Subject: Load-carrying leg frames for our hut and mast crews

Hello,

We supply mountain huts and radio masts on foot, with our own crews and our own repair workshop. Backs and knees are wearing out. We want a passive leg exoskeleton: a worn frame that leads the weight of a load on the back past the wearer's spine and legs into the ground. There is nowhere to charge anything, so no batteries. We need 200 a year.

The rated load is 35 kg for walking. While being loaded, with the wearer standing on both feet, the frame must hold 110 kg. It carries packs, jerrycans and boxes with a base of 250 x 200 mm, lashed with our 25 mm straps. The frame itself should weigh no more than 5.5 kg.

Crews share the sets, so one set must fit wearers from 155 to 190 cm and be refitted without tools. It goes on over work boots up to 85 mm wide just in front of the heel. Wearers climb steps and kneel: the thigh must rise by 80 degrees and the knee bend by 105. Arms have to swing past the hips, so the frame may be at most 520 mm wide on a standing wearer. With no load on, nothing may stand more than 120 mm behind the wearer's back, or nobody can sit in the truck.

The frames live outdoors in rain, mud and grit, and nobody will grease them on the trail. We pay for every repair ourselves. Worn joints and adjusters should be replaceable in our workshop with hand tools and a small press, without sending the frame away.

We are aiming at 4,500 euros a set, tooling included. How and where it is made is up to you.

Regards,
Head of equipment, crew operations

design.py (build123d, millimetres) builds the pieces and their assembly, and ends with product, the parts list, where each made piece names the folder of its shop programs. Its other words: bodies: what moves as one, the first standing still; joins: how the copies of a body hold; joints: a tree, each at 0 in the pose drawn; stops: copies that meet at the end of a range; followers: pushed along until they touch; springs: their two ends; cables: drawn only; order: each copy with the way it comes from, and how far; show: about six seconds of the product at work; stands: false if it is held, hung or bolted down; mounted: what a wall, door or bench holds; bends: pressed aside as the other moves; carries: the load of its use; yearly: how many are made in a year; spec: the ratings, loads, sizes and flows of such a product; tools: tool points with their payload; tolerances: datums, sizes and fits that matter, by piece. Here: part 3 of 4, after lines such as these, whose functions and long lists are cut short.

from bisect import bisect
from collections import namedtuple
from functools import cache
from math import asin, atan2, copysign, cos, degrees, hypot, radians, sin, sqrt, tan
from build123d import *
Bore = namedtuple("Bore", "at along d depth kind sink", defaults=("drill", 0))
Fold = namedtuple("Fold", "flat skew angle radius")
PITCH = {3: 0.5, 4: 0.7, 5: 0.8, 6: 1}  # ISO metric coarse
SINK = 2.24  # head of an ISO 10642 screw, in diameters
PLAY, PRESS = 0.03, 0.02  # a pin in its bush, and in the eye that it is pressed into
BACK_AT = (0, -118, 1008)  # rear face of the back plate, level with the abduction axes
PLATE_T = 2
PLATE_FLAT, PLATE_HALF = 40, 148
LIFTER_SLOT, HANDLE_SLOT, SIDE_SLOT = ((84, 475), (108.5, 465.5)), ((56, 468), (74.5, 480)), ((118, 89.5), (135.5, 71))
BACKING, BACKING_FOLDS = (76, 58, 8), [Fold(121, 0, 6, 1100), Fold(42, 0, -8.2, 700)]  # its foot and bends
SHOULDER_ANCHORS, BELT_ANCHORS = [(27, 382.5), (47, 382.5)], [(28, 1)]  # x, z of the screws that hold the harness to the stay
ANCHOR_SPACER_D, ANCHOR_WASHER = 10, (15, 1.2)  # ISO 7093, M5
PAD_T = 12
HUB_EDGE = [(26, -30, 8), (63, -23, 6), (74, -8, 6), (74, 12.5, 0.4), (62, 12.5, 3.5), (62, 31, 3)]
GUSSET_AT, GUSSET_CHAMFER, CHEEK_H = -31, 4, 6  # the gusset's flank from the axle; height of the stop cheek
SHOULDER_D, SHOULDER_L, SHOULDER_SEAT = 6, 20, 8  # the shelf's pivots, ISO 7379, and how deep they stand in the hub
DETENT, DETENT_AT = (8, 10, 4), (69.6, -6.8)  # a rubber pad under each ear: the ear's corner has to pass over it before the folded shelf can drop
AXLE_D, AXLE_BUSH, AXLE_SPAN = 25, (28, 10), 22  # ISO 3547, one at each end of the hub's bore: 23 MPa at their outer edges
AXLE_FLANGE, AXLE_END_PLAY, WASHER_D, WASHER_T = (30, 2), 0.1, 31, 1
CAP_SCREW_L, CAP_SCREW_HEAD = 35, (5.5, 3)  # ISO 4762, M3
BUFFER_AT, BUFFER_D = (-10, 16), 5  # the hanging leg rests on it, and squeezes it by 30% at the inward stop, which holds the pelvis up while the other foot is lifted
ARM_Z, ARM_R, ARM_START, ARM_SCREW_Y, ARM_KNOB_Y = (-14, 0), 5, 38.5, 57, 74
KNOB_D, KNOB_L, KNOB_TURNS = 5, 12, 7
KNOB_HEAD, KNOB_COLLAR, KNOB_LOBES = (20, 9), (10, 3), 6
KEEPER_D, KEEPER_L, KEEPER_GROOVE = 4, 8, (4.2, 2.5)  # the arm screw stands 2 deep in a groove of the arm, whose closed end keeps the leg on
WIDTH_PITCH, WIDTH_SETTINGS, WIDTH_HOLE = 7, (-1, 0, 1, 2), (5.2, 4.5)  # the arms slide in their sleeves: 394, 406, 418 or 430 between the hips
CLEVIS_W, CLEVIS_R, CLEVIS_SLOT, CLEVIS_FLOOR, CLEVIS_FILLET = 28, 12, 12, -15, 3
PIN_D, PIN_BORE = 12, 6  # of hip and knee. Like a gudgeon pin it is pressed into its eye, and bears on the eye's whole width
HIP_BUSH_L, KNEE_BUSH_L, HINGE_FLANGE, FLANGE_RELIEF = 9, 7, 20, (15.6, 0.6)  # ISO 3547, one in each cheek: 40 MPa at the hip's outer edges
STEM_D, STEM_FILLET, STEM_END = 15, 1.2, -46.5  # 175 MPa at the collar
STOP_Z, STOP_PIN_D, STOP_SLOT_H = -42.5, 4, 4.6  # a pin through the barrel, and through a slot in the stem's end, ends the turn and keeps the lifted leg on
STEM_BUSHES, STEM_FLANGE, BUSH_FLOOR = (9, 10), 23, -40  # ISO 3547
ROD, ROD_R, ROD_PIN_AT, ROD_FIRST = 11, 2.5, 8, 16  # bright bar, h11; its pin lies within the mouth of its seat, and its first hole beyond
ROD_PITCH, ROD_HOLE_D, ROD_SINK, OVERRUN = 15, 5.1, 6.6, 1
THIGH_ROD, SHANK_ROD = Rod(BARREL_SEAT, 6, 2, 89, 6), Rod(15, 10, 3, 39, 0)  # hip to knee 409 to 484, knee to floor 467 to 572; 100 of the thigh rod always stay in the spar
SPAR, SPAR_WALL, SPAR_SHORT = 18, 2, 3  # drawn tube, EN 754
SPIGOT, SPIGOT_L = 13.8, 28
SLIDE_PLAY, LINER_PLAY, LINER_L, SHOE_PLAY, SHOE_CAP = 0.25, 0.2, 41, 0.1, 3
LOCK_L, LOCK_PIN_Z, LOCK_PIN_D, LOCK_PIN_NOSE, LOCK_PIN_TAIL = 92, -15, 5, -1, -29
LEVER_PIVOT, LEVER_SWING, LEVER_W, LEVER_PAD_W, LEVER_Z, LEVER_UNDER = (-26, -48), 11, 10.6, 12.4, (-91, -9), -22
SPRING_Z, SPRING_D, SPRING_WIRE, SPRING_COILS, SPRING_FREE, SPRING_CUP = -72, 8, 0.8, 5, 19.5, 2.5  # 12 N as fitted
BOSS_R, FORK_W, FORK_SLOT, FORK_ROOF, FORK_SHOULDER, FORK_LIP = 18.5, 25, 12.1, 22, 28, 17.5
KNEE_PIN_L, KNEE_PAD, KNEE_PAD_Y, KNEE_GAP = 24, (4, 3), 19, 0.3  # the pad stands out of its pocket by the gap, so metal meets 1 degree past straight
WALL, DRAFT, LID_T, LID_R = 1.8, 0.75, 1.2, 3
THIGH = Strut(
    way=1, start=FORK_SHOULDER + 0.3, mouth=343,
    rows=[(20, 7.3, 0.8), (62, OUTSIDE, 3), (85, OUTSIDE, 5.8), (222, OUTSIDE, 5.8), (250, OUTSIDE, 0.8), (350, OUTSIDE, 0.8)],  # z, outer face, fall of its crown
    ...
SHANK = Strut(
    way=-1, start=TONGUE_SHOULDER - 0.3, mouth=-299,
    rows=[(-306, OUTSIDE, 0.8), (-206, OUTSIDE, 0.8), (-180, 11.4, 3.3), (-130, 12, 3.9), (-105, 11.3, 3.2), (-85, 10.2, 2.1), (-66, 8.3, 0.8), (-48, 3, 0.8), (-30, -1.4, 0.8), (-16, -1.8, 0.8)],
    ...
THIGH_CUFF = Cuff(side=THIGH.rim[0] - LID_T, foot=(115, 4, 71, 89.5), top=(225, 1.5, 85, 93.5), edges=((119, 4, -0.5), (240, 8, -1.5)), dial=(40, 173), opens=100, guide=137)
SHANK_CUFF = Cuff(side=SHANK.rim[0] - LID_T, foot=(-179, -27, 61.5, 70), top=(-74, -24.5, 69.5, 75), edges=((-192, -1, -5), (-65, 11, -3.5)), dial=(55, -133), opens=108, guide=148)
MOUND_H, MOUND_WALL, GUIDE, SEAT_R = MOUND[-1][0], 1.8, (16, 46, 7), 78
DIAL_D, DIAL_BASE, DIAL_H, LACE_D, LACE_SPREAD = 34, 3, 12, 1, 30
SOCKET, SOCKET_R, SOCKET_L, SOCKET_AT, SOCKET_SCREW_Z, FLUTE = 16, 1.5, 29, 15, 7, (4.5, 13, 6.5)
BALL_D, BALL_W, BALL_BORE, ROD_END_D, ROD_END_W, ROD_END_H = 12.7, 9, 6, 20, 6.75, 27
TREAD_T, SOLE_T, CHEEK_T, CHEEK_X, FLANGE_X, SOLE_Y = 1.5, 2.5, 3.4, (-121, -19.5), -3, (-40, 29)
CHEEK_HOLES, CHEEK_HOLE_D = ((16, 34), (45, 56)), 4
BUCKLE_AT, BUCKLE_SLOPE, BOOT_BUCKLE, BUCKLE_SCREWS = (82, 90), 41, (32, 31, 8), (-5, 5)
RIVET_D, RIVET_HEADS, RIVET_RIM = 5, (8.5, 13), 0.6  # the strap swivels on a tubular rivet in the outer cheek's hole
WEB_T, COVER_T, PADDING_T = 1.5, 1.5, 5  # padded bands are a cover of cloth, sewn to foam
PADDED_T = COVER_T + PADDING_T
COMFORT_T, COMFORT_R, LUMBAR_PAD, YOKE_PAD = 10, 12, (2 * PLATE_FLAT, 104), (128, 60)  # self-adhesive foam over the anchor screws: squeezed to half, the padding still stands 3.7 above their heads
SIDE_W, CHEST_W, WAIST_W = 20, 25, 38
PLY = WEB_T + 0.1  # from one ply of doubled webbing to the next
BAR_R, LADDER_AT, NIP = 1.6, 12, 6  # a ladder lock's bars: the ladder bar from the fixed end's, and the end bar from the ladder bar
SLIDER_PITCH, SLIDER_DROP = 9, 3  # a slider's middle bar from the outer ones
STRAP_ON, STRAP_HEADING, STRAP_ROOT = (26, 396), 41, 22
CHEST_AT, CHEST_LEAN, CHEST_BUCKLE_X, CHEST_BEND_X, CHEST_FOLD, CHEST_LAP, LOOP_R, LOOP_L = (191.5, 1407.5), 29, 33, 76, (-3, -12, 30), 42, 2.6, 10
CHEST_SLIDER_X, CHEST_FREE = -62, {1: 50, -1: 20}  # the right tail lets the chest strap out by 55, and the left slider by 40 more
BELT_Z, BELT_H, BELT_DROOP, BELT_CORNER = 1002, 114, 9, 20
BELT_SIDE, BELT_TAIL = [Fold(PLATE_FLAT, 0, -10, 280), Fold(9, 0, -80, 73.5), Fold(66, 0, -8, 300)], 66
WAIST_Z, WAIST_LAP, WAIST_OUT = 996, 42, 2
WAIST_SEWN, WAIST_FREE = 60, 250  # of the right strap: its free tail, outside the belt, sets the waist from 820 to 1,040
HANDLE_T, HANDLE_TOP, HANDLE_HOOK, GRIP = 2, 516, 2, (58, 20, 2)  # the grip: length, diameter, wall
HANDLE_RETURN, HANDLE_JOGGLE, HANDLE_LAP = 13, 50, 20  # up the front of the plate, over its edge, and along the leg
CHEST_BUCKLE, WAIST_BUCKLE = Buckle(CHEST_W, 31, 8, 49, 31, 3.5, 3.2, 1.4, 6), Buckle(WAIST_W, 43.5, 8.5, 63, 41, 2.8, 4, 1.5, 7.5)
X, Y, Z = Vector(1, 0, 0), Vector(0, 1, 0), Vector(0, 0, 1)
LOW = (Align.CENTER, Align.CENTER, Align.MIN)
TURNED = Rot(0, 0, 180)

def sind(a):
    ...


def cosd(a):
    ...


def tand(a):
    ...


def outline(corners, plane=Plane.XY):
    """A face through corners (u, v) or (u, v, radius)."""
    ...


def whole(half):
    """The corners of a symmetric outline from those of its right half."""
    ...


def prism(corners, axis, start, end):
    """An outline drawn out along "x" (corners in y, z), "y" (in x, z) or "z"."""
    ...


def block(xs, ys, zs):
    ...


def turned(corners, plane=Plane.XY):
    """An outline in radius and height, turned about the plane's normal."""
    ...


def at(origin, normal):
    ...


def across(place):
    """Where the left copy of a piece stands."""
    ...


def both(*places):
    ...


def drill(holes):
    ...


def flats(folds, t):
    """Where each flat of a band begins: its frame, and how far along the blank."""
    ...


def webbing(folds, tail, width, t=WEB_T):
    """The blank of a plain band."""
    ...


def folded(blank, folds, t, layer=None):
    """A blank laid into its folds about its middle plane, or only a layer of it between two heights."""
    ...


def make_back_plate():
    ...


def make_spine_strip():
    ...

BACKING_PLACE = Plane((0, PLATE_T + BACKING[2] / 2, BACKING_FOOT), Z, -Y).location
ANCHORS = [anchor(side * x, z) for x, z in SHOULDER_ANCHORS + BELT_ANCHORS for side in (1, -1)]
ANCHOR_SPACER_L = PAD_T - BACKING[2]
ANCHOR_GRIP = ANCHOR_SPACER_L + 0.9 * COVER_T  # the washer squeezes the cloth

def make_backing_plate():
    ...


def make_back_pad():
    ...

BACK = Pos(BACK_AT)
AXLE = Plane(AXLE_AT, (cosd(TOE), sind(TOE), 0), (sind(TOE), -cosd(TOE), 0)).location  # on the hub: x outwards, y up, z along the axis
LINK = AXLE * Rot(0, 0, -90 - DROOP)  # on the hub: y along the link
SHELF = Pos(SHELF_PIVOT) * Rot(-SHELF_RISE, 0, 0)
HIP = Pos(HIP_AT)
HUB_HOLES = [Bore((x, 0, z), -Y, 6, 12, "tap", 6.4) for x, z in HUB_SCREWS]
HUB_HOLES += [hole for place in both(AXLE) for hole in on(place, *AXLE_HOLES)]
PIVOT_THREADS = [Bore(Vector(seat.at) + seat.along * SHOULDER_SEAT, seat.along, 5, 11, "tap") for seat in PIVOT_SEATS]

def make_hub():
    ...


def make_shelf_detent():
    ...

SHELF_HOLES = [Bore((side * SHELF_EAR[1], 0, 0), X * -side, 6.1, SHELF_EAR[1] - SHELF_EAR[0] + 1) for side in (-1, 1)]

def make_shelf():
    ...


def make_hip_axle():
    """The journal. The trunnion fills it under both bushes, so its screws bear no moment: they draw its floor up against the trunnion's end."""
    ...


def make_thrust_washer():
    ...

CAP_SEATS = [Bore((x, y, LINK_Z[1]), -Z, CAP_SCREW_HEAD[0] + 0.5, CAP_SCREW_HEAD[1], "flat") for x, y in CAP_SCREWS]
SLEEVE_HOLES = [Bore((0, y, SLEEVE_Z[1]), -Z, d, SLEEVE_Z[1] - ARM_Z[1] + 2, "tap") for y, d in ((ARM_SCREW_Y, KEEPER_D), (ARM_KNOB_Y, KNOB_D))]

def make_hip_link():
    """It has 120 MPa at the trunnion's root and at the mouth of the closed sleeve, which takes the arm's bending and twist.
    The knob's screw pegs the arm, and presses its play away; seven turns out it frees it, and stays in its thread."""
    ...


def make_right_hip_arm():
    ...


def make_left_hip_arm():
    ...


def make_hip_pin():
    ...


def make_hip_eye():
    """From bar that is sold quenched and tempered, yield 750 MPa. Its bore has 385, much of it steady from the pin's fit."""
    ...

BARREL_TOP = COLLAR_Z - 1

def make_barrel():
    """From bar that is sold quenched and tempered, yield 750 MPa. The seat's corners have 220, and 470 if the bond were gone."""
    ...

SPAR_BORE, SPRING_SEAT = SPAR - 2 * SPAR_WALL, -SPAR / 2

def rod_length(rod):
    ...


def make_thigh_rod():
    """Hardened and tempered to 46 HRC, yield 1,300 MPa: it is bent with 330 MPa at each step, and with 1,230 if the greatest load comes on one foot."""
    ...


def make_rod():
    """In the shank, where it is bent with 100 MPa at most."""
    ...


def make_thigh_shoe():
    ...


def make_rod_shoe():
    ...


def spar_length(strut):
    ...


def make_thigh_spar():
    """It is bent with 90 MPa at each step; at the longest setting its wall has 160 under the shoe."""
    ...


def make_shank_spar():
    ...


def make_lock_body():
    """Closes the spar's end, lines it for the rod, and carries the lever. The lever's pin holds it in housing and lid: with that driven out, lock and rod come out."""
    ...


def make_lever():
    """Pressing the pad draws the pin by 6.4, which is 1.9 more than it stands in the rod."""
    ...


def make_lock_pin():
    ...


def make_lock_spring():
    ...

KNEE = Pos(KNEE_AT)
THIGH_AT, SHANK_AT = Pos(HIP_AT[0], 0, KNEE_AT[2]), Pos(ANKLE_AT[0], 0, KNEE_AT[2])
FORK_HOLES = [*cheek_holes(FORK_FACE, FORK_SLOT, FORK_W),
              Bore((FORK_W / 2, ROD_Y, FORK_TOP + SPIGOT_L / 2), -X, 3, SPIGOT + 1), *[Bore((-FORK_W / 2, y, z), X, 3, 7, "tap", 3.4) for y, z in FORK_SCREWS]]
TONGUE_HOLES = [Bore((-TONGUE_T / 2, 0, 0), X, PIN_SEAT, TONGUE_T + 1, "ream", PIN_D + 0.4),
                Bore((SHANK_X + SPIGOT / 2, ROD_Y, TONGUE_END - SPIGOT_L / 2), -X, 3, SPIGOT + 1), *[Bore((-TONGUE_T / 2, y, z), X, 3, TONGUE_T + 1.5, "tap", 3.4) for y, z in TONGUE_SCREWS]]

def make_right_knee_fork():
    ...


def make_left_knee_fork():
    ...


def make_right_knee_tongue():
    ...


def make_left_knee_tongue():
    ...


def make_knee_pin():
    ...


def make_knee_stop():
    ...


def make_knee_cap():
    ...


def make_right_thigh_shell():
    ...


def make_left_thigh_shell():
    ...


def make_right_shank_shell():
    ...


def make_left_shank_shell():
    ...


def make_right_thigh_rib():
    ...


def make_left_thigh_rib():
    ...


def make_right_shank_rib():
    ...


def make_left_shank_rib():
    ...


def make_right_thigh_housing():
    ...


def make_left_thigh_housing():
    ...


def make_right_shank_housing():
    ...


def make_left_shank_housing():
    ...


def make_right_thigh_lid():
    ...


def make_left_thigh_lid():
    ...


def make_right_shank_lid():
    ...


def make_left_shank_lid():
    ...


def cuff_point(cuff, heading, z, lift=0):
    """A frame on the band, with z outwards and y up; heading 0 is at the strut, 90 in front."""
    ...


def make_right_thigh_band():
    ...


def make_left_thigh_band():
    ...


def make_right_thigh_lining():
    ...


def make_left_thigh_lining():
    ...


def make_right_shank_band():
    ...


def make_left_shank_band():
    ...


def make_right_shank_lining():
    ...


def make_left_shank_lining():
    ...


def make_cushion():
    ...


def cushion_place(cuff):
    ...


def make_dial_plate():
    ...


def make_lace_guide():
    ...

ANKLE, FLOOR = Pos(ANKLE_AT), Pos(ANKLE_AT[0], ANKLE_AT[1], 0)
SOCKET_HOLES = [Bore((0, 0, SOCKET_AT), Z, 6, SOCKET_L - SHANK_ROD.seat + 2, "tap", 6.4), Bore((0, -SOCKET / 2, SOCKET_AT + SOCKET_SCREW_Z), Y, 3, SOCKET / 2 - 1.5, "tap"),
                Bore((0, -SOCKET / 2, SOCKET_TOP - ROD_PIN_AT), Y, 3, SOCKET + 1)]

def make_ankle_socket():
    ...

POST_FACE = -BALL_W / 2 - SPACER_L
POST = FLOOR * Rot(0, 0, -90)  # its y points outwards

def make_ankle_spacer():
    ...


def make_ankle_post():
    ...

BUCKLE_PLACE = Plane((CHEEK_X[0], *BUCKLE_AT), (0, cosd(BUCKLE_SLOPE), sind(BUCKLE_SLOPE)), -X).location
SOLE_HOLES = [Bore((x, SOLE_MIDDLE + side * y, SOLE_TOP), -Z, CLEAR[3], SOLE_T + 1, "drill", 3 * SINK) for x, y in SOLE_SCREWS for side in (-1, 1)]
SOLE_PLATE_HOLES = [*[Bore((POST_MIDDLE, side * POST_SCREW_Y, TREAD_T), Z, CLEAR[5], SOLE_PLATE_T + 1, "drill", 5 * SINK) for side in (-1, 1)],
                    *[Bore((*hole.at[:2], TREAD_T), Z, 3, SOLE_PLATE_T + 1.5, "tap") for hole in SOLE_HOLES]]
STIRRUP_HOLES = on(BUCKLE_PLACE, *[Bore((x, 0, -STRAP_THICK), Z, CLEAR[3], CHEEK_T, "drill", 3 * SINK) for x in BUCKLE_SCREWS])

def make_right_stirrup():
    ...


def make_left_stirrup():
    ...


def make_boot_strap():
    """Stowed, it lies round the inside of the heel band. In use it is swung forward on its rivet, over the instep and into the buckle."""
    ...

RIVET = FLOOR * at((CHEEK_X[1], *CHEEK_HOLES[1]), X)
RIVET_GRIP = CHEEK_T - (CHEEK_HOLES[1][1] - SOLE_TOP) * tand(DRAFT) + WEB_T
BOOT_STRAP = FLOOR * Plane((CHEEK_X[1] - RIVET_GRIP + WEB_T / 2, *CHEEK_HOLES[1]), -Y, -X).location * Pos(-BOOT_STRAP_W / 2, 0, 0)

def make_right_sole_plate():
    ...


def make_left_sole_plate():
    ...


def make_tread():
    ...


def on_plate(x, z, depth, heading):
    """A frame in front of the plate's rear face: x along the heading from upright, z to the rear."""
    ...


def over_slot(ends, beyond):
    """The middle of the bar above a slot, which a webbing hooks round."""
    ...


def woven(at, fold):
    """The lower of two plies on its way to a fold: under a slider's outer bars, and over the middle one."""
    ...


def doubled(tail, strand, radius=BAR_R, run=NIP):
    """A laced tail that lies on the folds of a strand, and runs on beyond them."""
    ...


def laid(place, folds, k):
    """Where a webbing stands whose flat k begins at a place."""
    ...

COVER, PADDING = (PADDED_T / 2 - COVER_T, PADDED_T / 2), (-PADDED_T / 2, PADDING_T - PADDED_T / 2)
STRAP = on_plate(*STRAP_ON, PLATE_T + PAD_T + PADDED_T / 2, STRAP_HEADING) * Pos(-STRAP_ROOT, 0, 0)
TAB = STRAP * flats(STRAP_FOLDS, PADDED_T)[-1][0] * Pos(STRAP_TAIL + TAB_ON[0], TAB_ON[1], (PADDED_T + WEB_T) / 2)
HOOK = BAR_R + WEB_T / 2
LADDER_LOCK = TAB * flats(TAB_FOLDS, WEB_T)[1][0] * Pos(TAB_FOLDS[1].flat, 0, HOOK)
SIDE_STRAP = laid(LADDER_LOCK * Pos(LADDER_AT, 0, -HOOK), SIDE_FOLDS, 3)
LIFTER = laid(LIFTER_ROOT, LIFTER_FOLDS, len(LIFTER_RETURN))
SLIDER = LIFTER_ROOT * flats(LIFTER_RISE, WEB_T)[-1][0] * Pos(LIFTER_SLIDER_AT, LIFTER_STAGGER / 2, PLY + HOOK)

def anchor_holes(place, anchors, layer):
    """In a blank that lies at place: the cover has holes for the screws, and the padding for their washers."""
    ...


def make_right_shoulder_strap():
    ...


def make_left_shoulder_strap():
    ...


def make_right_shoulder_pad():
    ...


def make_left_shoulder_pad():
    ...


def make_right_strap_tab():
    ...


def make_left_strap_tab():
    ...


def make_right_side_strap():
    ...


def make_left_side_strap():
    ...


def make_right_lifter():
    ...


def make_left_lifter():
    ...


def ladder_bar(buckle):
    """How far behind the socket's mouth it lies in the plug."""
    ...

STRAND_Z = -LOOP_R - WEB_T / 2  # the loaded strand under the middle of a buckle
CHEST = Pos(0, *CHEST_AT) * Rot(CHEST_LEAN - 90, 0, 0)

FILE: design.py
CHEST_BARS = {1: CHEST_BUCKLE_X + ladder_bar(CHEST_BUCKLE), -1: CHEST_BUCKLE_X - CHEST_BUCKLE.socket + CHEST_BUCKLE.bar / 2}


def chest_strand(side):
    """From the buckle to the shoulder strap. The left one, with its tail on it, weaves through the slider."""
    last = Fold(CHEST_BEND_X - side * CHEST_BARS[side], side * CHEST_FOLD[0], *CHEST_FOLD[1:])
    return [last] if side > 0 else woven(CHEST_BARS[side] - CHEST_SLIDER_X, last)


def chest_folds(side):
    return doubled(CHEST_FREE[side], chest_strand(side), *((BAR_R, NIP) if side > 0 else (LOOP_R, LOOP_L))) + chest_strand(side)


def chest_place(side):
    return laid(CHEST * Pos(CHEST_BARS[side], 0, STRAND_Z) * Rot(0, 0, 90 - 90 * side), chest_folds(side), -1 - len(chest_strand(side)))


def make_right_chest_strap():
    return folded(webbing(chest_folds(1), CHEST_LAP, CHEST_W), chest_folds(1), WEB_T)


def make_left_chest_strap():
    return folded(webbing(chest_folds(-1), CHEST_LAP, CHEST_W), chest_folds(-1), WEB_T)


BELT_FOLDS = [*[fold._replace(flat=flat) for fold, flat in zip(BELT_SIDE[::-1], (BELT_TAIL, BELT_SIDE[2].flat, BELT_SIDE[1].flat))], BELT_SIDE[0]._replace(flat=2 * PLATE_FLAT), *BELT_SIDE[1:]]
BELT = Plane((-PLATE_FLAT, BACK_AT[1] + PLATE_T + PAD_T + PADDED_T / 2, BELT_Z), X, -Y).location * flats(BELT_FOLDS, PADDED_T)[3][0].inverse()
BELT_TIP = BELT * flats(BELT_FOLDS, PADDED_T)[-1][0] * Pos(BELT_TAIL, WAIST_Z - BELT_Z, 0)
WAIST_LOOP_FOLDS = [Fold(WAIST_LAP + WAIST_OUT, 0, -180, PADDED_T / 2)]
WAIST_BAR = WAIST_OUT + BAR_R + NIP  # the plug's ladder bar from the belt's tip
WAIST_STRAND = BELT_TIP * Pos(WAIST_BAR, 0, (PADDED_T + WEB_T) / 2) * TURNED


def waist_folds():
    """The tail follows the belt back, and ends in its great bend."""
    side, great = (fold._replace(flat=flat, radius=fold.radius + PADDED_T) for fold, flat in zip(BELT_SIDE[:0:-1], (BELT_TAIL + WAIST_BAR, BELT_SIDE[2].flat)))
    left = WAIST_FREE - flats([side], WEB_T)[-1][1] - great.flat
    return doubled(NIP, [side, great._replace(angle=-round(degrees(left / great.radius)))])


def belt_blank(layer):
    length = flats(BELT_FOLDS, PADDED_T)[-1][1] + BELT_TAIL
    half = [(length / 2, -BELT_H / 2, BELT_CORNER), (length / 2, BELT_H / 2 - BELT_DROOP, BELT_CORNER), (length / 2 - 2 * BELT_TAIL, BELT_H / 2, 600)]
    middle, begin = flats(BELT_FOLDS, PADDED_T)[3]
    with BuildSketch() as blank:
        add(outline([(length / 2 + x, *rest) for x, *rest in whole(half)]))
        add(anchor_holes(BELT * middle * Pos(-begin, 0, 0), ANCHORS[-2:], layer), mode=Mode.SUBTRACT)
    return blank.sketch


def make_belt():
    return folded(belt_blank(COVER), BELT_FOLDS, PADDED_T, COVER)


def make_belt_pad():
    return folded(belt_blank(PADDING), BELT_FOLDS, PADDED_T, PADDING)


def make_waist_loop():
    return folded(webbing(WAIST_LOOP_FOLDS, BELT_TAIL + WAIST_OUT, WAIST_W), WAIST_LOOP_FOLDS, WEB_T)


def make_waist_strap():
    return folded(webbing(waist_folds(), WAIST_BAR + WAIST_SEWN, WAIST_W), waist_folds(), WEB_T)


def comfort_pad(size):
    with BuildPart() as pad:
        with BuildSketch():
            RectangleRounded(*size, COMFORT_R)
        extrude(amount=COMFORT_T)
    return pad.part


def make_lumbar_pad():
    return comfort_pad(LUMBAR_PAD)


def make_yoke_pad():
    return comfort_pad(YOKE_PAD)


HANDLE_BAR = over_slot(HANDLE_SLOT, 1.7).position - Vector(BACK_AT)
HANDLE_LEAN = degrees(atan2(HANDLE_SLOT[1][1] - HANDLE_SLOT[0][1], HANDLE_SLOT[1][0] - HANDLE_SLOT[0][0]))
HANDLE_SKEW, HANDLE_RAMP = 90 - HANDLE_LEAN, (2 * HANDLE_HOOK - (2 * HANDLE_HOOK + HANDLE_T) * (1 - cosd(HANDLE_JOGGLE))) / sind(HANDLE_JOGGLE)
HANDLE_RUNS = [run / cosd(HANDLE_SKEW) for run in (HANDLE_LAP, HANDLE_RAMP, HANDLE_RETURN)]
HANDLE_TURNS = [HANDLE_JOGGLE, -HANDLE_JOGGLE, -180]
HANDLE_FOLDS = [*[Fold(run, -HANDLE_SKEW, turn, HANDLE_HOOK) for run, turn in zip(HANDLE_RUNS, HANDLE_TURNS)],
                *[Fold(run, HANDLE_SKEW, turn, HANDLE_HOOK) for run, turn in zip((2 * HANDLE_BAR.X, *HANDLE_RUNS[:0:-1]), HANDLE_TURNS[::-1])]]
HANDLE_ARCH, HANDLE_ARCH_AT = flats(HANDLE_FOLDS, HANDLE_T)[len(HANDLE_TURNS)]
HANDLE_FACE = BACK * Plane((0, HANDLE_BAR.Y - HANDLE_HOOK - HANDLE_T / 2, HANDLE_BAR.Z), X, -Y).location
HANDLE = HANDLE_FACE * Pos(-HANDLE_BAR.X, 0, 0) * HANDLE_ARCH.inverse()

def handle_blank():
    """An arch whose legs stand square to their slots."""
    down, out = Vector(sind(HANDLE_LEAN), -cosd(HANDLE_LEAN)), Vector(cosd(HANDLE_LEAN), sind(HANDLE_LEAN))
    end = Vector(HANDLE_BAR.X, 0) + down * HANDLE_ARCH_AT * cosd(HANDLE_SKEW)
    top, half = HANDLE_TOP - HANDLE_BAR.Z, GRIP[1] / 2 - GRIP[2]
    feet = [end + out * side * SIDE_W / 2 for side in (1, -1)]
    heads = [(foot.X - (top + side * half - foot.Y) * tand(HANDLE_LEAN), top + side * half, radius) for foot, side, radius in zip(feet, (1, -1), (20, 5))]
    middle = HANDLE_ARCH_AT + HANDLE_BAR.X
    return outline([(middle + x, *rest) for x, *rest in whole([heads[0], *[(foot.X, foot.Y) for foot in feet], heads[1]])])


def make_handle():
    return folded(handle_blank(), HANDLE_FOLDS, HANDLE_T)


def make_handle_grip():
    with BuildPart() as grip:
        with BuildSketch():
            Circle(GRIP[1] / 2)
            Circle(GRIP[1] / 2 - GRIP[2], mode=Mode.SUBTRACT)
        extrude(amount=GRIP[0] / 2, both=True)
    return grip.part


# ==== Bought parts

def keyed(corners, top, key, depth):
    """A screw from its half outline, with a hexagon socket."""
    with BuildPart() as screw:
        add(turned(corners))
        with BuildSketch(Plane.XY.offset(top)):
            RegularPolygon(key / 2, 6, major_radius=False)
        extrude(amount=-depth, mode=Mode.SUBTRACT)
    return screw.part


def shank(d, length):
    return [(d / 2, 0.12 * d - length), (0.38 * d, -length), (0, -length)]


def make_countersunk_screw(d, length):  # ISO 10642
    return keyed([(0, 0), (SINK * d / 2, 0), (d / 2, (1 - SINK) * d / 2), *shank(d, length)], 0, {3: 2, 4: 2.5, 5: 3, 6: 4}[d], 0.44 * d)


def make_button_screw(d, length):  # ISO 7380
    head, high, key = {3: (5.7, 1.65, 2), 4: (7.6, 2.2, 2.5), 5: (9.5, 2.75, 3), 6: (10.5, 3.3, 4)}[d]
    return keyed([(0, high), (0.24 * head, high, 0.4 * high), (head / 2, 0.3 * high, 0.3 * high), (head / 2, 0), (d / 2, 0), *shank(d, length)], high, key, 0.6 * high)


def make_cap_screw():  # ISO 4762
    head, high = CAP_SCREW_HEAD
    return keyed([(0, high), (head / 2 - 0.25, high), (head / 2, high - 0.3), (head / 2, 0), (1.5, 0), *shank(3, CAP_SCREW_L)], high, 2.5, 1.65)


def make_set_screw(d, length):  # ISO 4026
    return keyed([(0, 0), (d / 2, 0), *shank(d, length)], 0, d / 2, min(0.65 * d, 0.4 * length))


def make_shoulder_screw():  # ISO 7379, 6 x 20
    top = SHOULDER_L + 4.5
    return keyed([(0, top), (4.6, top), (5, top - 0.4), (5, SHOULDER_L), (3, SHOULDER_L), (3, 0), (1.93, 0), (1.93, -2.4), (2.5, -2.4), *shank(5, 9.5)], top, 3, 2.4)


def make_wave_washer():  # DIN 137, M6, drawn flat; it keeps the shelf from rattling
    with BuildPart() as washer:
        add(turned([(3.2, 0), (6, 0), (6, 0.5), (3.2, 0.5)]))
    return washer.part


def make_ring(bore, d, length):
    with BuildPart() as ring:
        Cylinder(d / 2, length, align=LOW)
        Cylinder(bore / 2, length, align=LOW, mode=Mode.SUBTRACT)
    return ring.part


def make_strap_rivet():  # DIN 7340, as set over its washer
    r, (outer, inner), low = RIVET_D / 2, (d / 2 for d in RIVET_HEADS), -RIVET_GRIP - RIVET_RIM
    with BuildPart() as rivet:
        add(turned([(CHEEK_HOLE_D / 2, RIVET_RIM), (outer, RIVET_RIM, 0.5), (outer, 0), (r, 0), (r, -RIVET_GRIP), (inner, -RIVET_GRIP), (inner, low, 0.5), (CHEEK_HOLE_D / 2, low)]))
    return rivet.part


def make_star_knob():
    (d, top), (collar, under) = KNOB_HEAD, KNOB_COLLAR
    with BuildPart() as knob:
        add(turned([(0, top), (d / 2, top, 1.5), (d / 2, under, 1), (collar / 2, under), (collar / 2, 0), (KNOB_D / 2, 0), *shank(KNOB_D, KNOB_L)]))
        with PolarLocations(d / 2 + 1, KNOB_LOBES):
            Cylinder(3.5, top, align=LOW, mode=Mode.SUBTRACT)
    return knob.part


def make_dowel(d, length):  # ISO 2338
    with BuildPart() as pin:
        Cylinder(d / 2, length, align=LOW)
        chamfer(pin.edges().filter_by(GeomType.CIRCLE), d / 10)
    return pin.part


def make_spring_pin(d, length):  # ISO 8752
    wall = 0.2 * d
    with BuildPart() as pin:
        with Locations((0, 0, -length / 2)):
            Cylinder(d / 2, length)
            chamfer(pin.edges().filter_by(GeomType.CIRCLE), 0.15 * (d + 1), wall / 2)
            Cylinder(d / 2 - wall, length, mode=Mode.SUBTRACT)
        with Locations((0, -d / 2, -length / 2)):
            Box(0.12 * d, d, length, mode=Mode.SUBTRACT)
    return pin.part


def make_bush(bore, length, flange=0, wall=1):
    """A plain bush; its flange, if it has one, lies on z = 0."""
    r, end = bore / 2, bool(flange) * wall - length
    top = [(r + wall, 0), (flange / 2, 0), (flange / 2, wall), (r + wall + 0.2, wall), (r, -0.2)] if flange else [(r + wall, 0), (r, 0)]
    with BuildPart() as bush:
        add(turned([(r, end), (r + wall - 0.3, end), (r + wall, end + 0.6), *top]))
    return bush.part


def make_hip_buffer():
    with BuildPart() as cord:
        Cylinder(BUFFER_D / 2, CHEEK_H, align=LOW)
    return cord.part


def make_rod_end_body():
    with BuildPart() as body:
        Cylinder(ROD_END_D / 2, ROD_END_W, rotation=(0, 90, 0))
        fillet(body.edges().filter_by(GeomType.CIRCLE), 1)
        add(turned([(0, 8), (3.3, 8), (3.3, 11), (3, SOCKET_AT - 1), (3, ROD_END_H - 1), (2.3, ROD_END_H), (0, ROD_END_H)]))
        with Locations([(side * ROD_END_W / 2, 0, 0) for side in (-1, 1)]):
            Cylinder(7.5, 0.7, rotation=(0, 90, 0), mode=Mode.SUBTRACT)
        Sphere(BALL_D / 2 + PLAY, mode=Mode.SUBTRACT)
    return body.part


def make_rod_end_ball():
    with BuildPart() as ball:
        Sphere(BALL_D / 2)
        Box(BALL_D, BALL_D, BALL_W, mode=Mode.INTERSECT)
        Cylinder(BALL_BORE / 2, BALL_W, mode=Mode.SUBTRACT)
    return ball.part


def make_dial_base():
    with BuildPart() as base:
        add(turned([(0, -4), (DIAL_D / 2 - 5, -4), (DIAL_D / 2 - 5, 0), (DIAL_D / 2 - 1, 0), (DIAL_D / 2 - 2, DIAL_BASE), (8, DIAL_BASE), (8, DIAL_H - 3), (0, DIAL_H - 3)]))
    return base.part


def make_dial_knob():
    with BuildPart() as knob:
        add(turned([(0, DIAL_H - 3), (8.05, DIAL_H - 3), (8.05, DIAL_BASE), (DIAL_D / 2, DIAL_BASE), (DIAL_D / 2, DIAL_H, 1.5), (0, DIAL_H + 1)]))
        with PolarLocations(DIAL_D / 2 + 0.9, 18):
            Cylinder(1.5, 3 * DIAL_H, mode=Mode.SUBTRACT)
    return knob.part


def make_boot_buckle():
    """The boot strap goes under its cam."""
    length, width, high = BOOT_BUCKLE
    with BuildPart() as buckle:
        add(prism(whole([(length / 2, 0), (length / 2, high, 1.5), (length / 2 - 8, high, 1), (length / 2 - 9, 5)]), "y", -width / 2, width / 2))
        add(block((-length, length), (2 - width / 2, width / 2 - 2), (4, 6)), mode=Mode.SUBTRACT)
        add(prism([(length / 2 - 2, 6.4), (length / 2 + 4, 7, 0.5), (length / 2 + 4, high + 0.4, 0.5), (length / 2 - 2, high - 0.2)], "y", 3 - width / 2, width / 2 - 3))
        drill([Bore((x, 0, 0), Z, 3, 4.5, "flat") for x in BUCKLE_SCREWS])
    return buckle.part


def bars(places, strap):
    """The round bars of a buckle, at x and z."""
    with BuildPart() as rungs, Locations([(x, 0, z) for x, z in places]):
        Cylinder(BAR_R, strap + 3, rotation=(90, 0, 0))
    return rungs.part


def make_ladder_lock():
    half, end = SIDE_W / 2 + 1, LADDER_AT + NIP
    with BuildPart() as lock:
        for side in (-1, 1):
            rail = [(-3, -2.5, 2), (end, -2.5, 6), (end + 9, 3, 1), (end + 9, 6.5, 1), (end, 4.5, 10), (-3, 3, 2)]
            add(prism(rail, "y", side * (half + 1.25) - 1.25, side * (half + 1.25) + 1.25))
        add(bars([(0, 0), (LADDER_AT, 0), (end, PLY)], SIDE_W))
        add(prism([(end, PLY - 0.6), (end + 8, 4), (end + 8, 5.6), (end, PLY + 1)], "y", -half - 1, half + 1))  # a thumb lifts the lock here, and the strap runs out
    return lock.part


def make_strap_slider():
    half = CHEST_W / 2 + 1
    with BuildPart() as slider:
        for side in (-1, 1):
            rail = whole([(3, -SLIDER_DROP - 2.2, 4), (SLIDER_PITCH + 3, -2, 1.5), (SLIDER_PITCH + 3, 2.2, 1.5)])
            add(prism(rail, "y", side * (half + 1.25) - 1.25, side * (half + 1.25) + 1.25))
        add(bars([(-SLIDER_PITCH, 0), (0, -SLIDER_DROP), (SLIDER_PITCH, 0)], CHEST_W))
    return slider.part


def make_buckle_socket(b):
    deep = b.socket - 1.6 * b.bar - b.slot
    with BuildPart() as socket:
        with BuildSketch(Plane.XY.offset(-b.h / 2)):
            with Locations((-b.socket / 2, 0)):
                RectangleRounded(b.socket, b.w, 0.1 * b.w)
            with Locations([(-b.ring - 0.45 * (deep - b.ring), side * b.w * 0.62) for side in (-1, 1)]):  # fingers reach the prongs here
                Ellipse(0.42 * (deep - b.ring), 0.27 * b.w, mode=Mode.SUBTRACT)
        extrude(amount=b.h)
        add(prism([(0, -b.h / 2), (0, b.h / 2), (-0.7 * deep, b.h / 2), (-b.socket, 0.22 * b.h), (-b.socket, -0.22 * b.h), (-0.7 * deep, -b.h / 2)], "y", -b.w, b.w), mode=Mode.INTERSECT)
        inside = (b.wall - b.h / 2, b.h / 2 - b.wall)
        add(block((-deep, 0), (-0.42 * b.w, 0.42 * b.w), inside), mode=Mode.SUBTRACT)
        add(block((-b.ring - 0.86 * (deep - b.ring), -b.ring), (-b.w, b.w), inside), mode=Mode.SUBTRACT)
        with Locations((b.bar + b.slot / 2 - b.socket, 0)):
            Box(b.slot, b.strap + 1, 3 * b.h, mode=Mode.SUBTRACT)
    return socket.part


def make_buckle_plug(b):
    tip, base, arm, thick, high = b.socket - 1.6 * b.bar - b.slot - 1, b.length - b.socket, 0.42 * b.w - 0.2, 0.09 * b.w, b.h / 2 - b.wall - 0.2
    prong = [(1, arm - thick), (1, arm), (-b.ring - 0.2, arm), (-b.ring - 0.2, b.w / 2), (-(b.ring + tip) / 2, 0.47 * b.w, 6), (-tip, 0.24 * b.w), (-tip, 0.17 * b.w), (-(b.ring + tip) / 2, arm - thick)]
    with BuildPart() as plug:
        add(prism([(0.1, -b.h / 2), (0.1, b.h / 2), (0.2 * base, b.h / 2), (base, 0.3 * b.h), (base, -0.3 * b.h), (0.2 * base, -b.h / 2)], "y", -b.w / 2, b.w / 2))
        fillet(plug.edges().group_by(Axis.X)[-1].filter_by(Axis.Z), 0.05 * b.w)
        for side in (-1, 1):
            add(prism([(x, side * y, *r) for x, y, *r in prong], "z", -high, high))
        add(block((1 - 0.84 * tip, 1), (-0.06 * b.w, 0.06 * b.w), (-high, high)))
        add(block((ladder_bar(b) - NIP, base), (-b.strap / 2 - 0.5, b.strap / 2 + 0.5), (-b.h, b.h)), mode=Mode.SUBTRACT)
        add(bars([(ladder_bar(b), STRAND_Z + HOOK), (ladder_bar(b) + NIP, STRAND_Z + HOOK + PLY)], b.strap))
    return plug.part


# ==== Where everything stands. Of each pair the right copy comes first, and thighs come before shanks

HIP_AXLE, HIP_LINK = BACK * AXLE, BACK * LINK
LOCKS = [THIGH_AT * Pos(0, 0, THIGH.mouth), SHANK_AT * Pos(0, 0, SHANK.mouth) * Rot(0, 180, 0)]
RODS = [lock * Pos(0, 0, LOCK_PIN_Z + rod.seat + ROD_FIRST + rod.hole * ROD_PITCH) for lock, rod in zip(LOCKS, (THIGH_ROD, SHANK_ROD))]
ROD_ENDS = [place * Pos(0, 0, -rod_length(rod)) for place, rod in zip(RODS, (THIGH_ROD, SHANK_ROD))]
ANCHOR_SEATS = [BACK * BACKING_PLACE * place for place in ANCHORS]
KNOB = HIP_LINK * Pos(0, ARM_KNOB_Y, ARM_Z[1] - WIDTH_HOLE[1] - 0.42 + KNOB_L)  # its tip seats in the hole's cone before its collar meets the sleeve
LIMBS = [(THIGH_AT, THIGH_CUFF), (SHANK_AT, SHANK_CUFF)]
DIALS = [place * cuff_point(cuff, *cuff.dial, lift) for (place, cuff), lift in zip(LIMBS, (0.3, -0.4))]
GUIDES = [place * cuff_point(cuff, cuff.guide, cuff.dial[1], -0.2) for place, cuff in LIMBS]
SLOT_UP = Rot(0, 0, 90)  # a spring pin's slot lies in the line of its load


def each(places, local=Location()):
    return both(*[place * local for place in places])


def screwed(place, holes, lift=0):
    """Where the screws of some holes stand, their heads lift above the mouths."""
    return [place * at(hole.at, -Vector(hole.along)) * Pos(0, 0, lift) for hole in holes]


if __name__ == "__main__":
    axle, washer, link, thigh_rod, hip_pin, eye, barrel = make_hip_axle(), make_thrust_washer(), make_hip_link(), make_thigh_rod(), make_hip_pin(), make_hip_eye(), make_barrel()
    rod, shoe, lock_body, lever, lock_pin, spring = make_rod(), make_rod_shoe(), make_lock_body(), make_lever(), make_lock_pin(), make_lock_spring()
    thigh_spar, shank_spar, knee_pin, knee_stop, knee_cap = make_thigh_spar(), make_shank_spar(), make_knee_pin(), make_knee_stop(), make_knee_cap()
    socket, spacer, post, tread, rod_end, ball = make_ankle_socket(), make_ankle_spacer(), make_ankle_post(), make_tread(), make_rod_end_body(), make_rod_end_ball()
    cushion, dial_plate, guide, dial_base, dial_knob = make_cushion(), make_dial_plate(), make_lace_guide(), make_dial_base(), make_dial_knob()
    thigh_shoe, ladder_lock, slider, boot_buckle, buffer = make_thigh_shoe(), make_ladder_lock(), make_strap_slider(), make_boot_buckle(), make_hip_buffer()
    shoulder_screw, wave_washer, star_knob, rivet, detent = make_shoulder_screw(), make_wave_washer(), make_star_knob(), make_strap_rivet(), make_shelf_detent()
    anchor_spacer, anchor_washer = make_ring(5.3, ANCHOR_SPACER_D, ANCHOR_SPACER_L), make_ring(5.3, *ANCHOR_WASHER)
    grub, cap_screw = make_set_screw(3, 5), make_cap_screw()
    sunk = {size: make_countersunk_screw(*size) for size in ((3, 6), (4, 10), (5, 16))}
    button = {size: make_button_screw(*size) for size in ((3, 6), (KEEPER_D, KEEPER_L), (5, 14), (6, 20), (6, 25))}
    axle_bush = make_bush(AXLE_D, AXLE_BUSH[1], wall=(AXLE_BUSH[0] - AXLE_D) / 2)
    hip_bush, knee_bush = make_bush(PIN_D, HIP_BUSH_L, HINGE_FLANGE), make_bush(PIN_D, KNEE_BUSH_L, HINGE_FLANGE)
    upper_bush, lower_bush = make_bush(STEM_D, STEM_BUSHES[0], STEM_FLANGE), make_bush(STEM_D, STEM_BUSHES[1])
    socket_pin, spar_pin, barrel_pin, lever_pin, stop_pin = (
        Pos(0, 0, length / 2) * make_spring_pin(d, length) for d, length in ((3, 16), (3, SPAR), (3, 20), (3, 22), (STOP_PIN_D, 22)))
    cross_pin, boot_strap = Pos(0, 0, -5) * make_dowel(2, 10), make_boot_strap()
    waist_bar, comfort_at = WAIST_OUT + 2.2 - WAIST_BUCKLE.bar, PLATE_T + PAD_T + PADDED_T + COMFORT_T

    assembly = Compound(children=[
        BACK * make_back_plate(),  # Back plate-1
        BACK * make_spine_strip(),  # Spine strip-1
        BACK * BACKING_PLACE * make_backing_plate(),  # Backing plate-1
        BACK * make_back_pad(),  # Back pad-1
        BACK * make_hub(),  # Hub-1
        *[p * button[6, 20] for p in screwed(BACK, HUB_HOLES[:4], PLATE_T + BACKING[2])],  # Hub screw
        BACK * SHELF * make_shelf(),  # Shelf-1
        *[p * wave_washer for p in screwed(BACK * SHELF, SHELF_HOLES[::-1])],  # Shelf washer
        *[p * shoulder_screw for p in screwed(BACK, PIVOT_THREADS)],  # Shelf screw
        *[p * detent for p in both(BACK * Pos(*DETENT_AT, HUB_EDGE[-2][1]))],  # Shelf detent
        *[p * anchor_spacer for p in ANCHOR_SEATS],  # Anchor spacer
        *[p * Pos(0, 0, ANCHOR_GRIP) * anchor_washer for p in ANCHOR_SEATS],  # Anchor washer
        *[p * Pos(0, 0, ANCHOR_GRIP + ANCHOR_WASHER[1]) * button[5, 14] for p in ANCHOR_SEATS],  # Anchor screw
        *[p * axle for p in both(HIP_LINK)],  # Hip axle
        *[p * cap_screw for p in both(*screwed(HIP_LINK, CAP_SEATS, -CAP_SCREW_HEAD[1]))],  # Axle screw
        *[p * washer for p in both(HIP_AXLE, HIP_AXLE * Pos(0, 0, -AXLE_SPAN - WASHER_T))],  # Thrust washer
        *[p * axle_bush for p in both(HIP_AXLE, HIP_AXLE * Pos(0, 0, AXLE_BUSH[1] - AXLE_SPAN))],  # Axle bush
        *[p * link for p in both(HIP_LINK)],  # Hip link
        *[p * buffer for p in both(HIP_AXLE * Pos(BUFFER_AT))],  # Hip buffer
        HIP_LINK * make_right_hip_arm(),  # Right hip arm-1
        across(HIP_LINK) * make_left_hip_arm(),  # Left hip arm-1
        *[p * button[KEEPER_D, KEEPER_L] for p in both(*screwed(HIP_LINK, SLEEVE_HOLES[:1]))],  # Arm screw
        *[p * star_knob for p in both(KNOB)],  # Arm knob
        *[p * hip_pin for p in both(HIP * at((0, 0, 0), X))],  # Hip pin
        *[p * eye for p in both(HIP)],  # Hip eye
        *[p * hip_bush for p in both(*[HIP * at(X * side * CLEVIS_SLOT / 2, X * -side) for side in (1, -1)])],  # Hip bush
        *[p * barrel for p in both(HIP)],  # Barrel
        *[p * upper_bush for p in both(HIP * Pos(0, 0, BARREL_TOP))],  # Upper stem bush
        *[p * lower_bush for p in both(HIP * Pos(0, 0, BUSH_FLOOR + STEM_BUSHES[1]))],  # Lower stem bush
        *[p * stop_pin for p in both(HIP * at((0, 0, STOP_Z), Y))],  # Swivel pin
        *[p * barrel_pin for p in each(RODS[:1], at((0, 0, ROD_PIN_AT - THIGH_ROD.seat), Y) * SLOT_UP)],  # Barrel pin
        *[p * thigh_rod for p in each(RODS[:1])],  # Thigh rod
        *[p * rod for p in each(RODS[1:])],  # Rod
        *[p * thigh_shoe for p in each(ROD_ENDS[:1])],  # Thigh shoe
        *[p * shoe for p in each(ROD_ENDS[1:])],  # Rod shoe
        *[p * sunk[4, 10] for p in each(ROD_ENDS, at((0, 0, -SHOE_CAP), -Z))],  # Shoe screw
        *[p * thigh_spar for p in each(LOCKS[:1])],  # Thigh spar
        *[p * shank_spar for p in each(LOCKS[1:])],  # Shank spar
        *[p * spar_pin for p in both(*[lock * at((0, 0, SPIGOT_L / 2 - spar_length(s)), X) * SLOT_UP for lock, s in zip(LOCKS, (THIGH, SHANK))])],  # Spar pin
        *[p * lock_body for p in each(LOCKS)],  # Lock body
        *[p * lever for p in each(LOCKS)],  # Lever
        *[p * lever_pin for p in each(LOCKS, at((0, *LEVER_PIVOT), X))],  # Lever pin
        *[p * lock_pin for p in each(LOCKS, Pos(0, 0, LOCK_PIN_Z) * Rot(-90, 0, 0))],  # Lock pin
        *[p * cross_pin for p in each(LOCKS, at((0, LEVER_PIVOT[0], LOCK_PIN_Z), X))],  # Cross pin
        *[p * spring for p in each(LOCKS, at((0, SPRING_SEAT, SPRING_Z), -Y))],  # Lock spring
        THIGH_AT * make_right_thigh_housing(),  # Right thigh housing-1
        across(THIGH_AT) * make_left_thigh_housing(),  # Left thigh housing-1
        THIGH_AT * make_right_thigh_lid(),  # Right thigh lid-1
        across(THIGH_AT) * make_left_thigh_lid(),  # Left thigh lid-1
        SHANK_AT * make_right_shank_housing(),  # Right shank housing-1
        across(SHANK_AT) * make_left_shank_housing(),  # Left shank housing-1
        SHANK_AT * make_right_shank_lid(),  # Right shank lid-1
        across(SHANK_AT) * make_left_shank_lid(),  # Left shank lid-1
        THIGH_AT * make_right_thigh_shell(),  # Right thigh shell-1
        across(THIGH_AT) * make_left_thigh_shell(),  # Left thigh shell-1
        SHANK_AT * make_right_shank_shell(),  # Right shank shell-1
        across(SHANK_AT) * make_left_shank_shell(),  # Left shank shell-1
        THIGH_AT * make_right_thigh_rib(),  # Right thigh rib-1
        across(THIGH_AT) * make_left_thigh_rib(),  # Left thigh rib-1
        SHANK_AT * make_right_shank_rib(),  # Right shank rib-1
        across(SHANK_AT) * make_left_shank_rib(),  # Left shank rib-1
        *[p * button[3, 6] for p in both(*screwed(KNEE, FORK_HOLES[-2:] + TONGUE_HOLES[-2:], LID_T))],  # Lid screw
        KNEE * make_right_knee_fork(),  # Right knee fork-1
        across(KNEE) * make_left_knee_fork(),  # Left knee fork-1
        KNEE * make_right_knee_tongue(),  # Right knee tongue-1
        across(KNEE) * make_left_knee_tongue(),  # Left knee tongue-1
        *[p * knee_bush for p in both(*[KNEE * at(X * side * FORK_SLOT / 2, X * -side) for side in (1, -1)])],  # Knee bush
        *[p * knee_pin for p in both(KNEE * at((0, 0, 0), -X))],  # Knee pin
        *[p * knee_stop for p in both(KNEE * Pos(0, KNEE_PAD_Y, KNEE_GAP - KNEE_PAD[1]))],  # Knee stop
        *[p * knee_cap for p in both(KNEE * at((FORK_W / 2, 0, 0), X))],  # Knee cap
        THIGH_AT * make_right_thigh_band(),  # Right thigh band-1
        across(THIGH_AT) * make_left_thigh_band(),  # Left thigh band-1
        THIGH_AT * make_right_thigh_lining(),  # Right thigh lining-1
        across(THIGH_AT) * make_left_thigh_lining(),  # Left thigh lining-1
        SHANK_AT * make_right_shank_band(),  # Right shank band-1
        across(SHANK_AT) * make_left_shank_band(),  # Left shank band-1
        SHANK_AT * make_right_shank_lining(),  # Right shank lining-1
        across(SHANK_AT) * make_left_shank_lining(),  # Left shank lining-1
        *[p * cushion for place, cuff in LIMBS for p in (place * cushion_place(cuff), across(place * cushion_place(cuff)) * TURNED)],  # Cushion
        *[p * dial_plate for place in DIALS for p in (place, across(place) * TURNED)],  # Dial plate
        *[p * dial_base for p in each(DIALS, Pos(0, 0, MOUND_H))],  # Dial base
        *[p * dial_knob for p in each(DIALS, Pos(0, 0, MOUND_H))],  # Dial knob
        *[p * guide for p in each(GUIDES)],  # Lace guide
        *[p * socket for p in both(ANKLE)],  # Ankle socket
        *[p * socket_pin for p in each(RODS[1:], at((0, 0, ROD_PIN_AT - SHANK_ROD.seat), Y) * SLOT_UP)],  # Socket pin
        *[p * grub for p in both(*screwed(ANKLE, SOCKET_HOLES[1:2]))],  # Socket screw
        *[p * rod_end for p in both(ANKLE)],  # Rod end body
        *[p * ball for p in both(ANKLE * Rot(0, 90, 0))],  # Rod end ball
        *[p * spacer for p in both(ANKLE * at((POST_FACE, 0, 0), X))],  # Ankle spacer
        *[p * button[6, 25] for p in both(ANKLE * at((BALL_W / 2, 0, 0), X))],  # Ankle screw
        *[p * post for p in both(POST)],  # Ankle post
        *[p * sunk[5, 16] for p in both(*screwed(FLOOR, SOLE_PLATE_HOLES[:2]))],  # Post screw
        FLOOR * make_right_sole_plate(),  # Right sole plate-1
        across(FLOOR) * make_left_sole_plate(),  # Left sole plate-1
        *[p * sunk[3, 6] for p in both(*screwed(FLOOR, SOLE_HOLES))],  # Sole screw
        *[p * rivet for p in both(RIVET)],  # Strap rivet
        FLOOR * make_right_stirrup(),  # Right stirrup-1
        across(FLOOR) * make_left_stirrup(),  # Left stirrup-1
        *[p * tread for p in (FLOOR, across(FLOOR) * Pos(0, 0, TREAD_T) * Rot(0, 180, 0))],  # Tread
        *[p * boot_strap for p in (BOOT_STRAP, across(BOOT_STRAP) * TURNED)],  # Boot strap
        *[p * boot_buckle for p in (FLOOR * BUCKLE_PLACE, across(FLOOR * BUCKLE_PLACE) * TURNED)],  # Boot buckle
        *[p * sunk[3, 6] for p in both(*screwed(FLOOR, STIRRUP_HOLES))],  # Buckle screw
        BELT * make_belt(),  # Belt-1
        BELT * make_belt_pad(),  # Belt pad-1
        on_plate(0, BELT_Z - BACK_AT[2], comfort_at, 90) * make_lumbar_pad(),  # Lumbar pad-1

        on_plate(0, STRAP_ON[1], comfort_at, 90) * Pos(0, SHOULDER_ANCHORS[0][1] - STRAP_ON[1]) * make_yoke_pad(),  # Yoke pad-1
        across(BELT_TIP) * TURNED * Pos(-WAIST_LAP, 0, (PADDED_T + WEB_T) / 2) * make_waist_loop(),  # Waist loop-1
        laid(WAIST_STRAND, waist_folds(), -1) * make_waist_strap(),  # Waist strap-1
        across(BELT_TIP) * TURNED * Pos(waist_bar + WAIST_BUCKLE.socket, 0, 0) * make_buckle_socket(WAIST_BUCKLE),  # Waist buckle socket-1
        WAIST_STRAND * Pos(-ladder_bar(WAIST_BUCKLE), 0, -STRAND_Z) * make_buckle_plug(WAIST_BUCKLE),  # Waist buckle plug-1
        STRAP * make_right_shoulder_strap(),  # Right shoulder strap-1
        across(STRAP) * make_left_shoulder_strap(),  # Left shoulder strap-1
        STRAP * make_right_shoulder_pad(),  # Right shoulder pad-1
        across(STRAP) * make_left_shoulder_pad(),  # Left shoulder pad-1
        TAB * make_right_strap_tab(),  # Right strap tab-1
        across(TAB) * make_left_strap_tab(),  # Left strap tab-1
        *[p * ladder_lock for p in (LADDER_LOCK, across(LADDER_LOCK) * TURNED)],  # Ladder lock
        SIDE_STRAP * make_right_side_strap(),  # Right side strap-1
        across(SIDE_STRAP) * make_left_side_strap(),  # Left side strap-1
        LIFTER * make_right_lifter(),  # Right lifter-1
        across(LIFTER) * make_left_lifter(),  # Left lifter-1
        *[p * slider for p in (*both(SLIDER), CHEST * Pos(CHEST_SLIDER_X, 0, STRAND_Z + PLY + HOOK))],  # Strap slider
        chest_place(1) * make_right_chest_strap(),  # Right chest strap-1
        chest_place(-1) * make_left_chest_strap(),  # Left chest strap-1
        CHEST * Pos(CHEST_BUCKLE_X, 0, 0) * make_buckle_socket(CHEST_BUCKLE),  # Chest buckle socket-1
        CHEST * Pos(CHEST_BUCKLE_X, 0, 0) * make_buckle_plug(CHEST_BUCKLE),  # Chest buckle plug-1
        HANDLE * make_handle(),  # Handle-1
        HANDLE_FACE * at((0, HANDLE_TOP - HANDLE_BAR.Z, 0), X) * make_handle_grip(),  # Handle grip-1
    ])


# ==== The product

GREY, DARK, BLACK, CLOTH, YELLOW = "#55565a anodised aluminium", "#404144 anodised aluminium", "#232325 plastic", "#38383a fabric", "#c3c24b plastic"
SHELL, BAND = "#47484b plastic", "#48494b fabric"
ALLOY, SOFT_ALLOY, SHEET, STAINLESS = "aluminium 7075-T6", "aluminium 6061-T6", "aluminium 5052-H32", "stainless steel 303"
STEEL, NICKEL = "alloy steel 42CrMo4", "#404144 black nickel"
SIDES = ("Right", "Left")


def made(name, material, finish, **more):
    """A made piece; "* name" stands for a right and a left one."""
    return {full: {"folder": full.lower().replace(" ", "_"), "material": material, "finish": finish, **more} for full in {name.replace("*", side): 0 for side in SIDES}}


def bought(what, material, finish, grams, **more):
    return {"bought": what, "material": material, "finish": finish, "grams": grams, **more}


def thread(male, d, start, end):
    return {"male": male, "d": d, "pitch": PITCH[d], "from": [round(v, 3) for v in start], "to": [round(v, 3) for v in end]}


def point(place, *local):
    return [round(v, 3) for v in (place * Pos(*local or (0, 0, 0))).position]


def way(place, direction):
    return [round(v, 5) for v in (place * Pos(direction)).position - place.position]


def screw(size):
    return {"bought": size, "finish": "blackened steel"}


def spring_pin(d, length):
    shear, grams = {(3, 16): (6.32, 0.528), (3, 18): (6.32, 0.595), (3, 20): (6.32, 0.662), (3, 22): (6.32, 0.729), (4, 22): (11.24, 1.29)}[d, length]
    return bought(f"slotted spring pin ISO 8752 {d} x {length}, heavy duty, {shear} kN", "spring steel", "oiled spring steel", grams, **({"flexible": True} if d < 4 else {}))


def lined_bush(what, grams):
    return bought(what, "mild steel strip with sintered bronze and PTFE lining", "tin-plated steel", grams)


HIP_BUSH = lined_bush(f"flanged composite bush 12 x 14 x {HIP_BUSH_L}, flange 20", 3.9)
KNEE_BUSH = lined_bush(f"flanged composite bush 12 x 14 x {KNEE_BUSH_L}, flange 20", 3.2)
SHOULDER_SCREW = bought("shoulder screw 6 x 20, M5, ISO 7379, 12.9", "alloy steel 12.9", "blackened steel", 8.2, threads=[thread(True, 5, (0, 0, -2.4), (0, 0, -9.5))])
ROD_END = f"rod end M6, male, right-hand, bore 6, 6 kN, stud cut to {ROD_END_H} from the ball"
DIAL = "lacing dial 34 mm with spool and ratchet brake, pull to release"
PIECES = {
    **made("Back plate", SHEET, GREY), **made("Spine strip", "PA12", YELLOW), **made("Backing plate", ALLOY, DARK), **made("Back pad", "foam", CLOTH),
    **made("Hub", ALLOY, DARK), **made("Shelf", SOFT_ALLOY, DARK), **made("Hip axle", STEEL, NICKEL), **made("Thrust washer", "phosphor bronze", "bronze"),
    **made("Hip link", ALLOY, DARK), **made("* hip arm", ALLOY, DARK), **made("Hip pin", STEEL, NICKEL), **made("Thigh rod", STEEL, NICKEL),
    **made("Hip eye", STEEL, NICKEL), **made("Barrel", STEEL, NICKEL), **made("Rod", ALLOY, DARK), **made("Rod shoe", "PA12", BLACK),
    **made("Thigh spar", ALLOY, "aluminium"), **made("Shank spar", SOFT_ALLOY, "aluminium"), **made("Lock body", "PA12", SHELL), **made("Lever", "PA12", YELLOW),
    **made("Lock pin", STAINLESS, "stainless steel"), **made("Lock spring", "stainless steel 304", "stainless steel"),
    **made("* thigh housing", "PA6-GF30", SHELL), **made("* shank housing", "PA6-GF30", SHELL), **made("* thigh lid", SHEET, DARK), **made("* shank lid", SHEET, DARK),
    **made("* thigh shell", "PC", SHELL, flexible=True), **made("* shank shell", "PC", SHELL, flexible=True), **made("Boot strap", "fabric", CLOTH),
    **made("* knee fork", ALLOY, DARK), **made("* knee tongue", ALLOY, DARK), **made("Knee pin", STEEL, NICKEL), **made("Knee stop", "rubber NBR", "black rubber"),
    **made("Knee cap", SOFT_ALLOY, GREY), **made("* thigh band", "fabric", BAND), **made("* shank band", "fabric", BAND), **made("* thigh lining", "foam", CLOTH),
    **made("* shank lining", "foam", CLOTH), **made("Cushion", "foam", CLOTH), **made("Dial plate", "ABS", BLACK), **made("Lace guide", "PA12", BLACK),
    **made("Ankle socket", ALLOY, DARK), **made("Ankle spacer", STAINLESS, "stainless steel"), **made("Ankle post", ALLOY, DARK), **made("* stirrup", "PA6", SHELL),
    **made("Tread", "rubber NBR", "black rubber"), **made("Belt", "fabric", BAND), **made("Belt pad", "foam", CLOTH), **made("Waist loop", "fabric", CLOTH),
    **made("* shoulder strap", "fabric", CLOTH), **made("* shoulder pad", "foam", CLOTH),
    **made("* strap tab", "fabric", CLOTH), **made("* side strap", "fabric", CLOTH), **made("* lifter", "fabric", CLOTH), **made("* chest strap", "fabric", CLOTH),
    **made("Handle", "fabric", CLOTH), **made("Handle grip", "foam", CLOTH),
    **made("* sole plate", ALLOY, DARK), **made("* thigh rib", "PA12", SHELL), **made("* shank rib", "PA12", SHELL), **made("Shelf detent", "rubber NBR", "black rubber"),
    **made("Thigh shoe", "PA12", BLACK), **made("Lumbar pad", "foam", CLOTH), **made("Yoke pad", "foam", CLOTH), **made("Waist strap", "fabric", CLOTH),
    "Hub screw": screw("ISO7380 M6x20"), "Axle screw": screw(f"ISO4762 M3x{CAP_SCREW_L}"), "Arm screw": screw(f"ISO7380 M{KEEPER_D}x{KEEPER_L}"), "Anchor screw": screw("ISO7380 M5x14"),
    "Sole screw": screw("ISO10642 M3x6"), "Shoe screw": screw("ISO10642 M4x10"), "Lid screw": screw("ISO7380 M3x6"),
    "Socket screw": screw("ISO4026 M3x5"), "Post screw": screw("ISO10642 M5x16"), "Buckle screw": screw("ISO10642 M3x6"),
    "Shelf washer": {"bought": "DIN137 M6", "finish": "blackened steel"}, "Shelf screw": SHOULDER_SCREW, "Ankle screw": screw("ISO7380 M6x25"),
    "Anchor washer": bought("large washer ISO 7093 M5, 5.3 x 15 x 1.2", "stainless steel", "stainless steel", 1.5), "Anchor spacer": bought("spacer 5.3 x 10 x 4, aluminium", "aluminium", "aluminium", 0.6),
    "Strap rivet": bought("tubular rivet DIN 7340 5 x 0.5 x 8 with washer, brass", "brass", "#404144 black nickel", 1.2, set=True),
    "Arm knob": bought(f"star knob {KNOB_HEAD[0]} mm with steel stud M{KNOB_D} x {KNOB_L} and nylon locking patch", "steel", BLACK, 4.5, threads=[thread(True, KNOB_D, (0, 0, 0), (0, 0, -KNOB_L))]),
    "Barrel pin": spring_pin(3, 20), "Spar pin": spring_pin(3, SPAR), "Socket pin": spring_pin(3, 16), "Lever pin": spring_pin(3, 22),
    "Swivel pin": spring_pin(STOP_PIN_D, 22), "Cross pin": {"bought": "ISO2338 2x10"},
    "Axle bush": lined_bush("PTFE-lined plain bush, 25 bore, 28 outside, 10 long", 9.4), "Hip bush": HIP_BUSH, "Knee bush": KNEE_BUSH,
    "Upper stem bush": lined_bush("flanged composite bush 15 x 17 x 9, flange 23", 4.7), "Lower stem bush": lined_bush("PTFE-lined plain bush, 15 bore, 17 outside, 10 long", 3.8),
    "Rod end body": bought(ROD_END, "zinc steel", "blackened steel", 12, threads=[thread(True, 6, (0, 0, SOCKET_AT - 1), (0, 0, ROD_END_H))]),
    "Rod end ball": bought(ROD_END, "bearing steel", "chrome", 5.4),
    "Hip buffer": bought(f"round rubber cord {BUFFER_D} mm, NBR 90 Shore A, cut to {CHEEK_H}", "rubber NBR", "black rubber", 0.3),
    "Dial base": bought(DIAL, "PC", BLACK, 6), "Dial knob": bought(DIAL, "PC", BLACK, 7),
    "Boot buckle": bought("screw-on cam buckle for 25 mm webbing, with two M3 inserts", "PA6-GF30", BLACK, 12, threads=[thread(False, 3, (x, 0, 0), (x, 0, 4.5)) for x in BUCKLE_SCREWS]),
    "Ladder lock": bought("ladder lock buckle 20 mm, acetal, black", "pom", BLACK, 2.1), "Strap slider": bought("three-bar strap slider 25 mm, acetal, black", "pom", BLACK, 2.4),
    "Chest buckle socket": bought("quick-release chest buckle for 25 mm webbing, acetal", "pom", BLACK, 3.2), "Chest buckle plug": bought("quick-release chest buckle for 25 mm webbing, acetal", "pom", BLACK, 2.8),
    "Waist buckle socket": bought("socket of a side-release buckle 38 mm, acetal, black", "pom", BLACK, 6.4),
    "Waist buckle plug": bought("plug of a side-release buckle 38 mm, acetal, black", "pom", BLACK, 5.6)}

BODIES, JOINS, JOINTS, STOPS, FOLLOWERS, SPRINGS, BENDS, CABLES, ORDER = {"back": [], "shelf": ["Shelf-1"]}, [], [], [], [], [], [], [], []
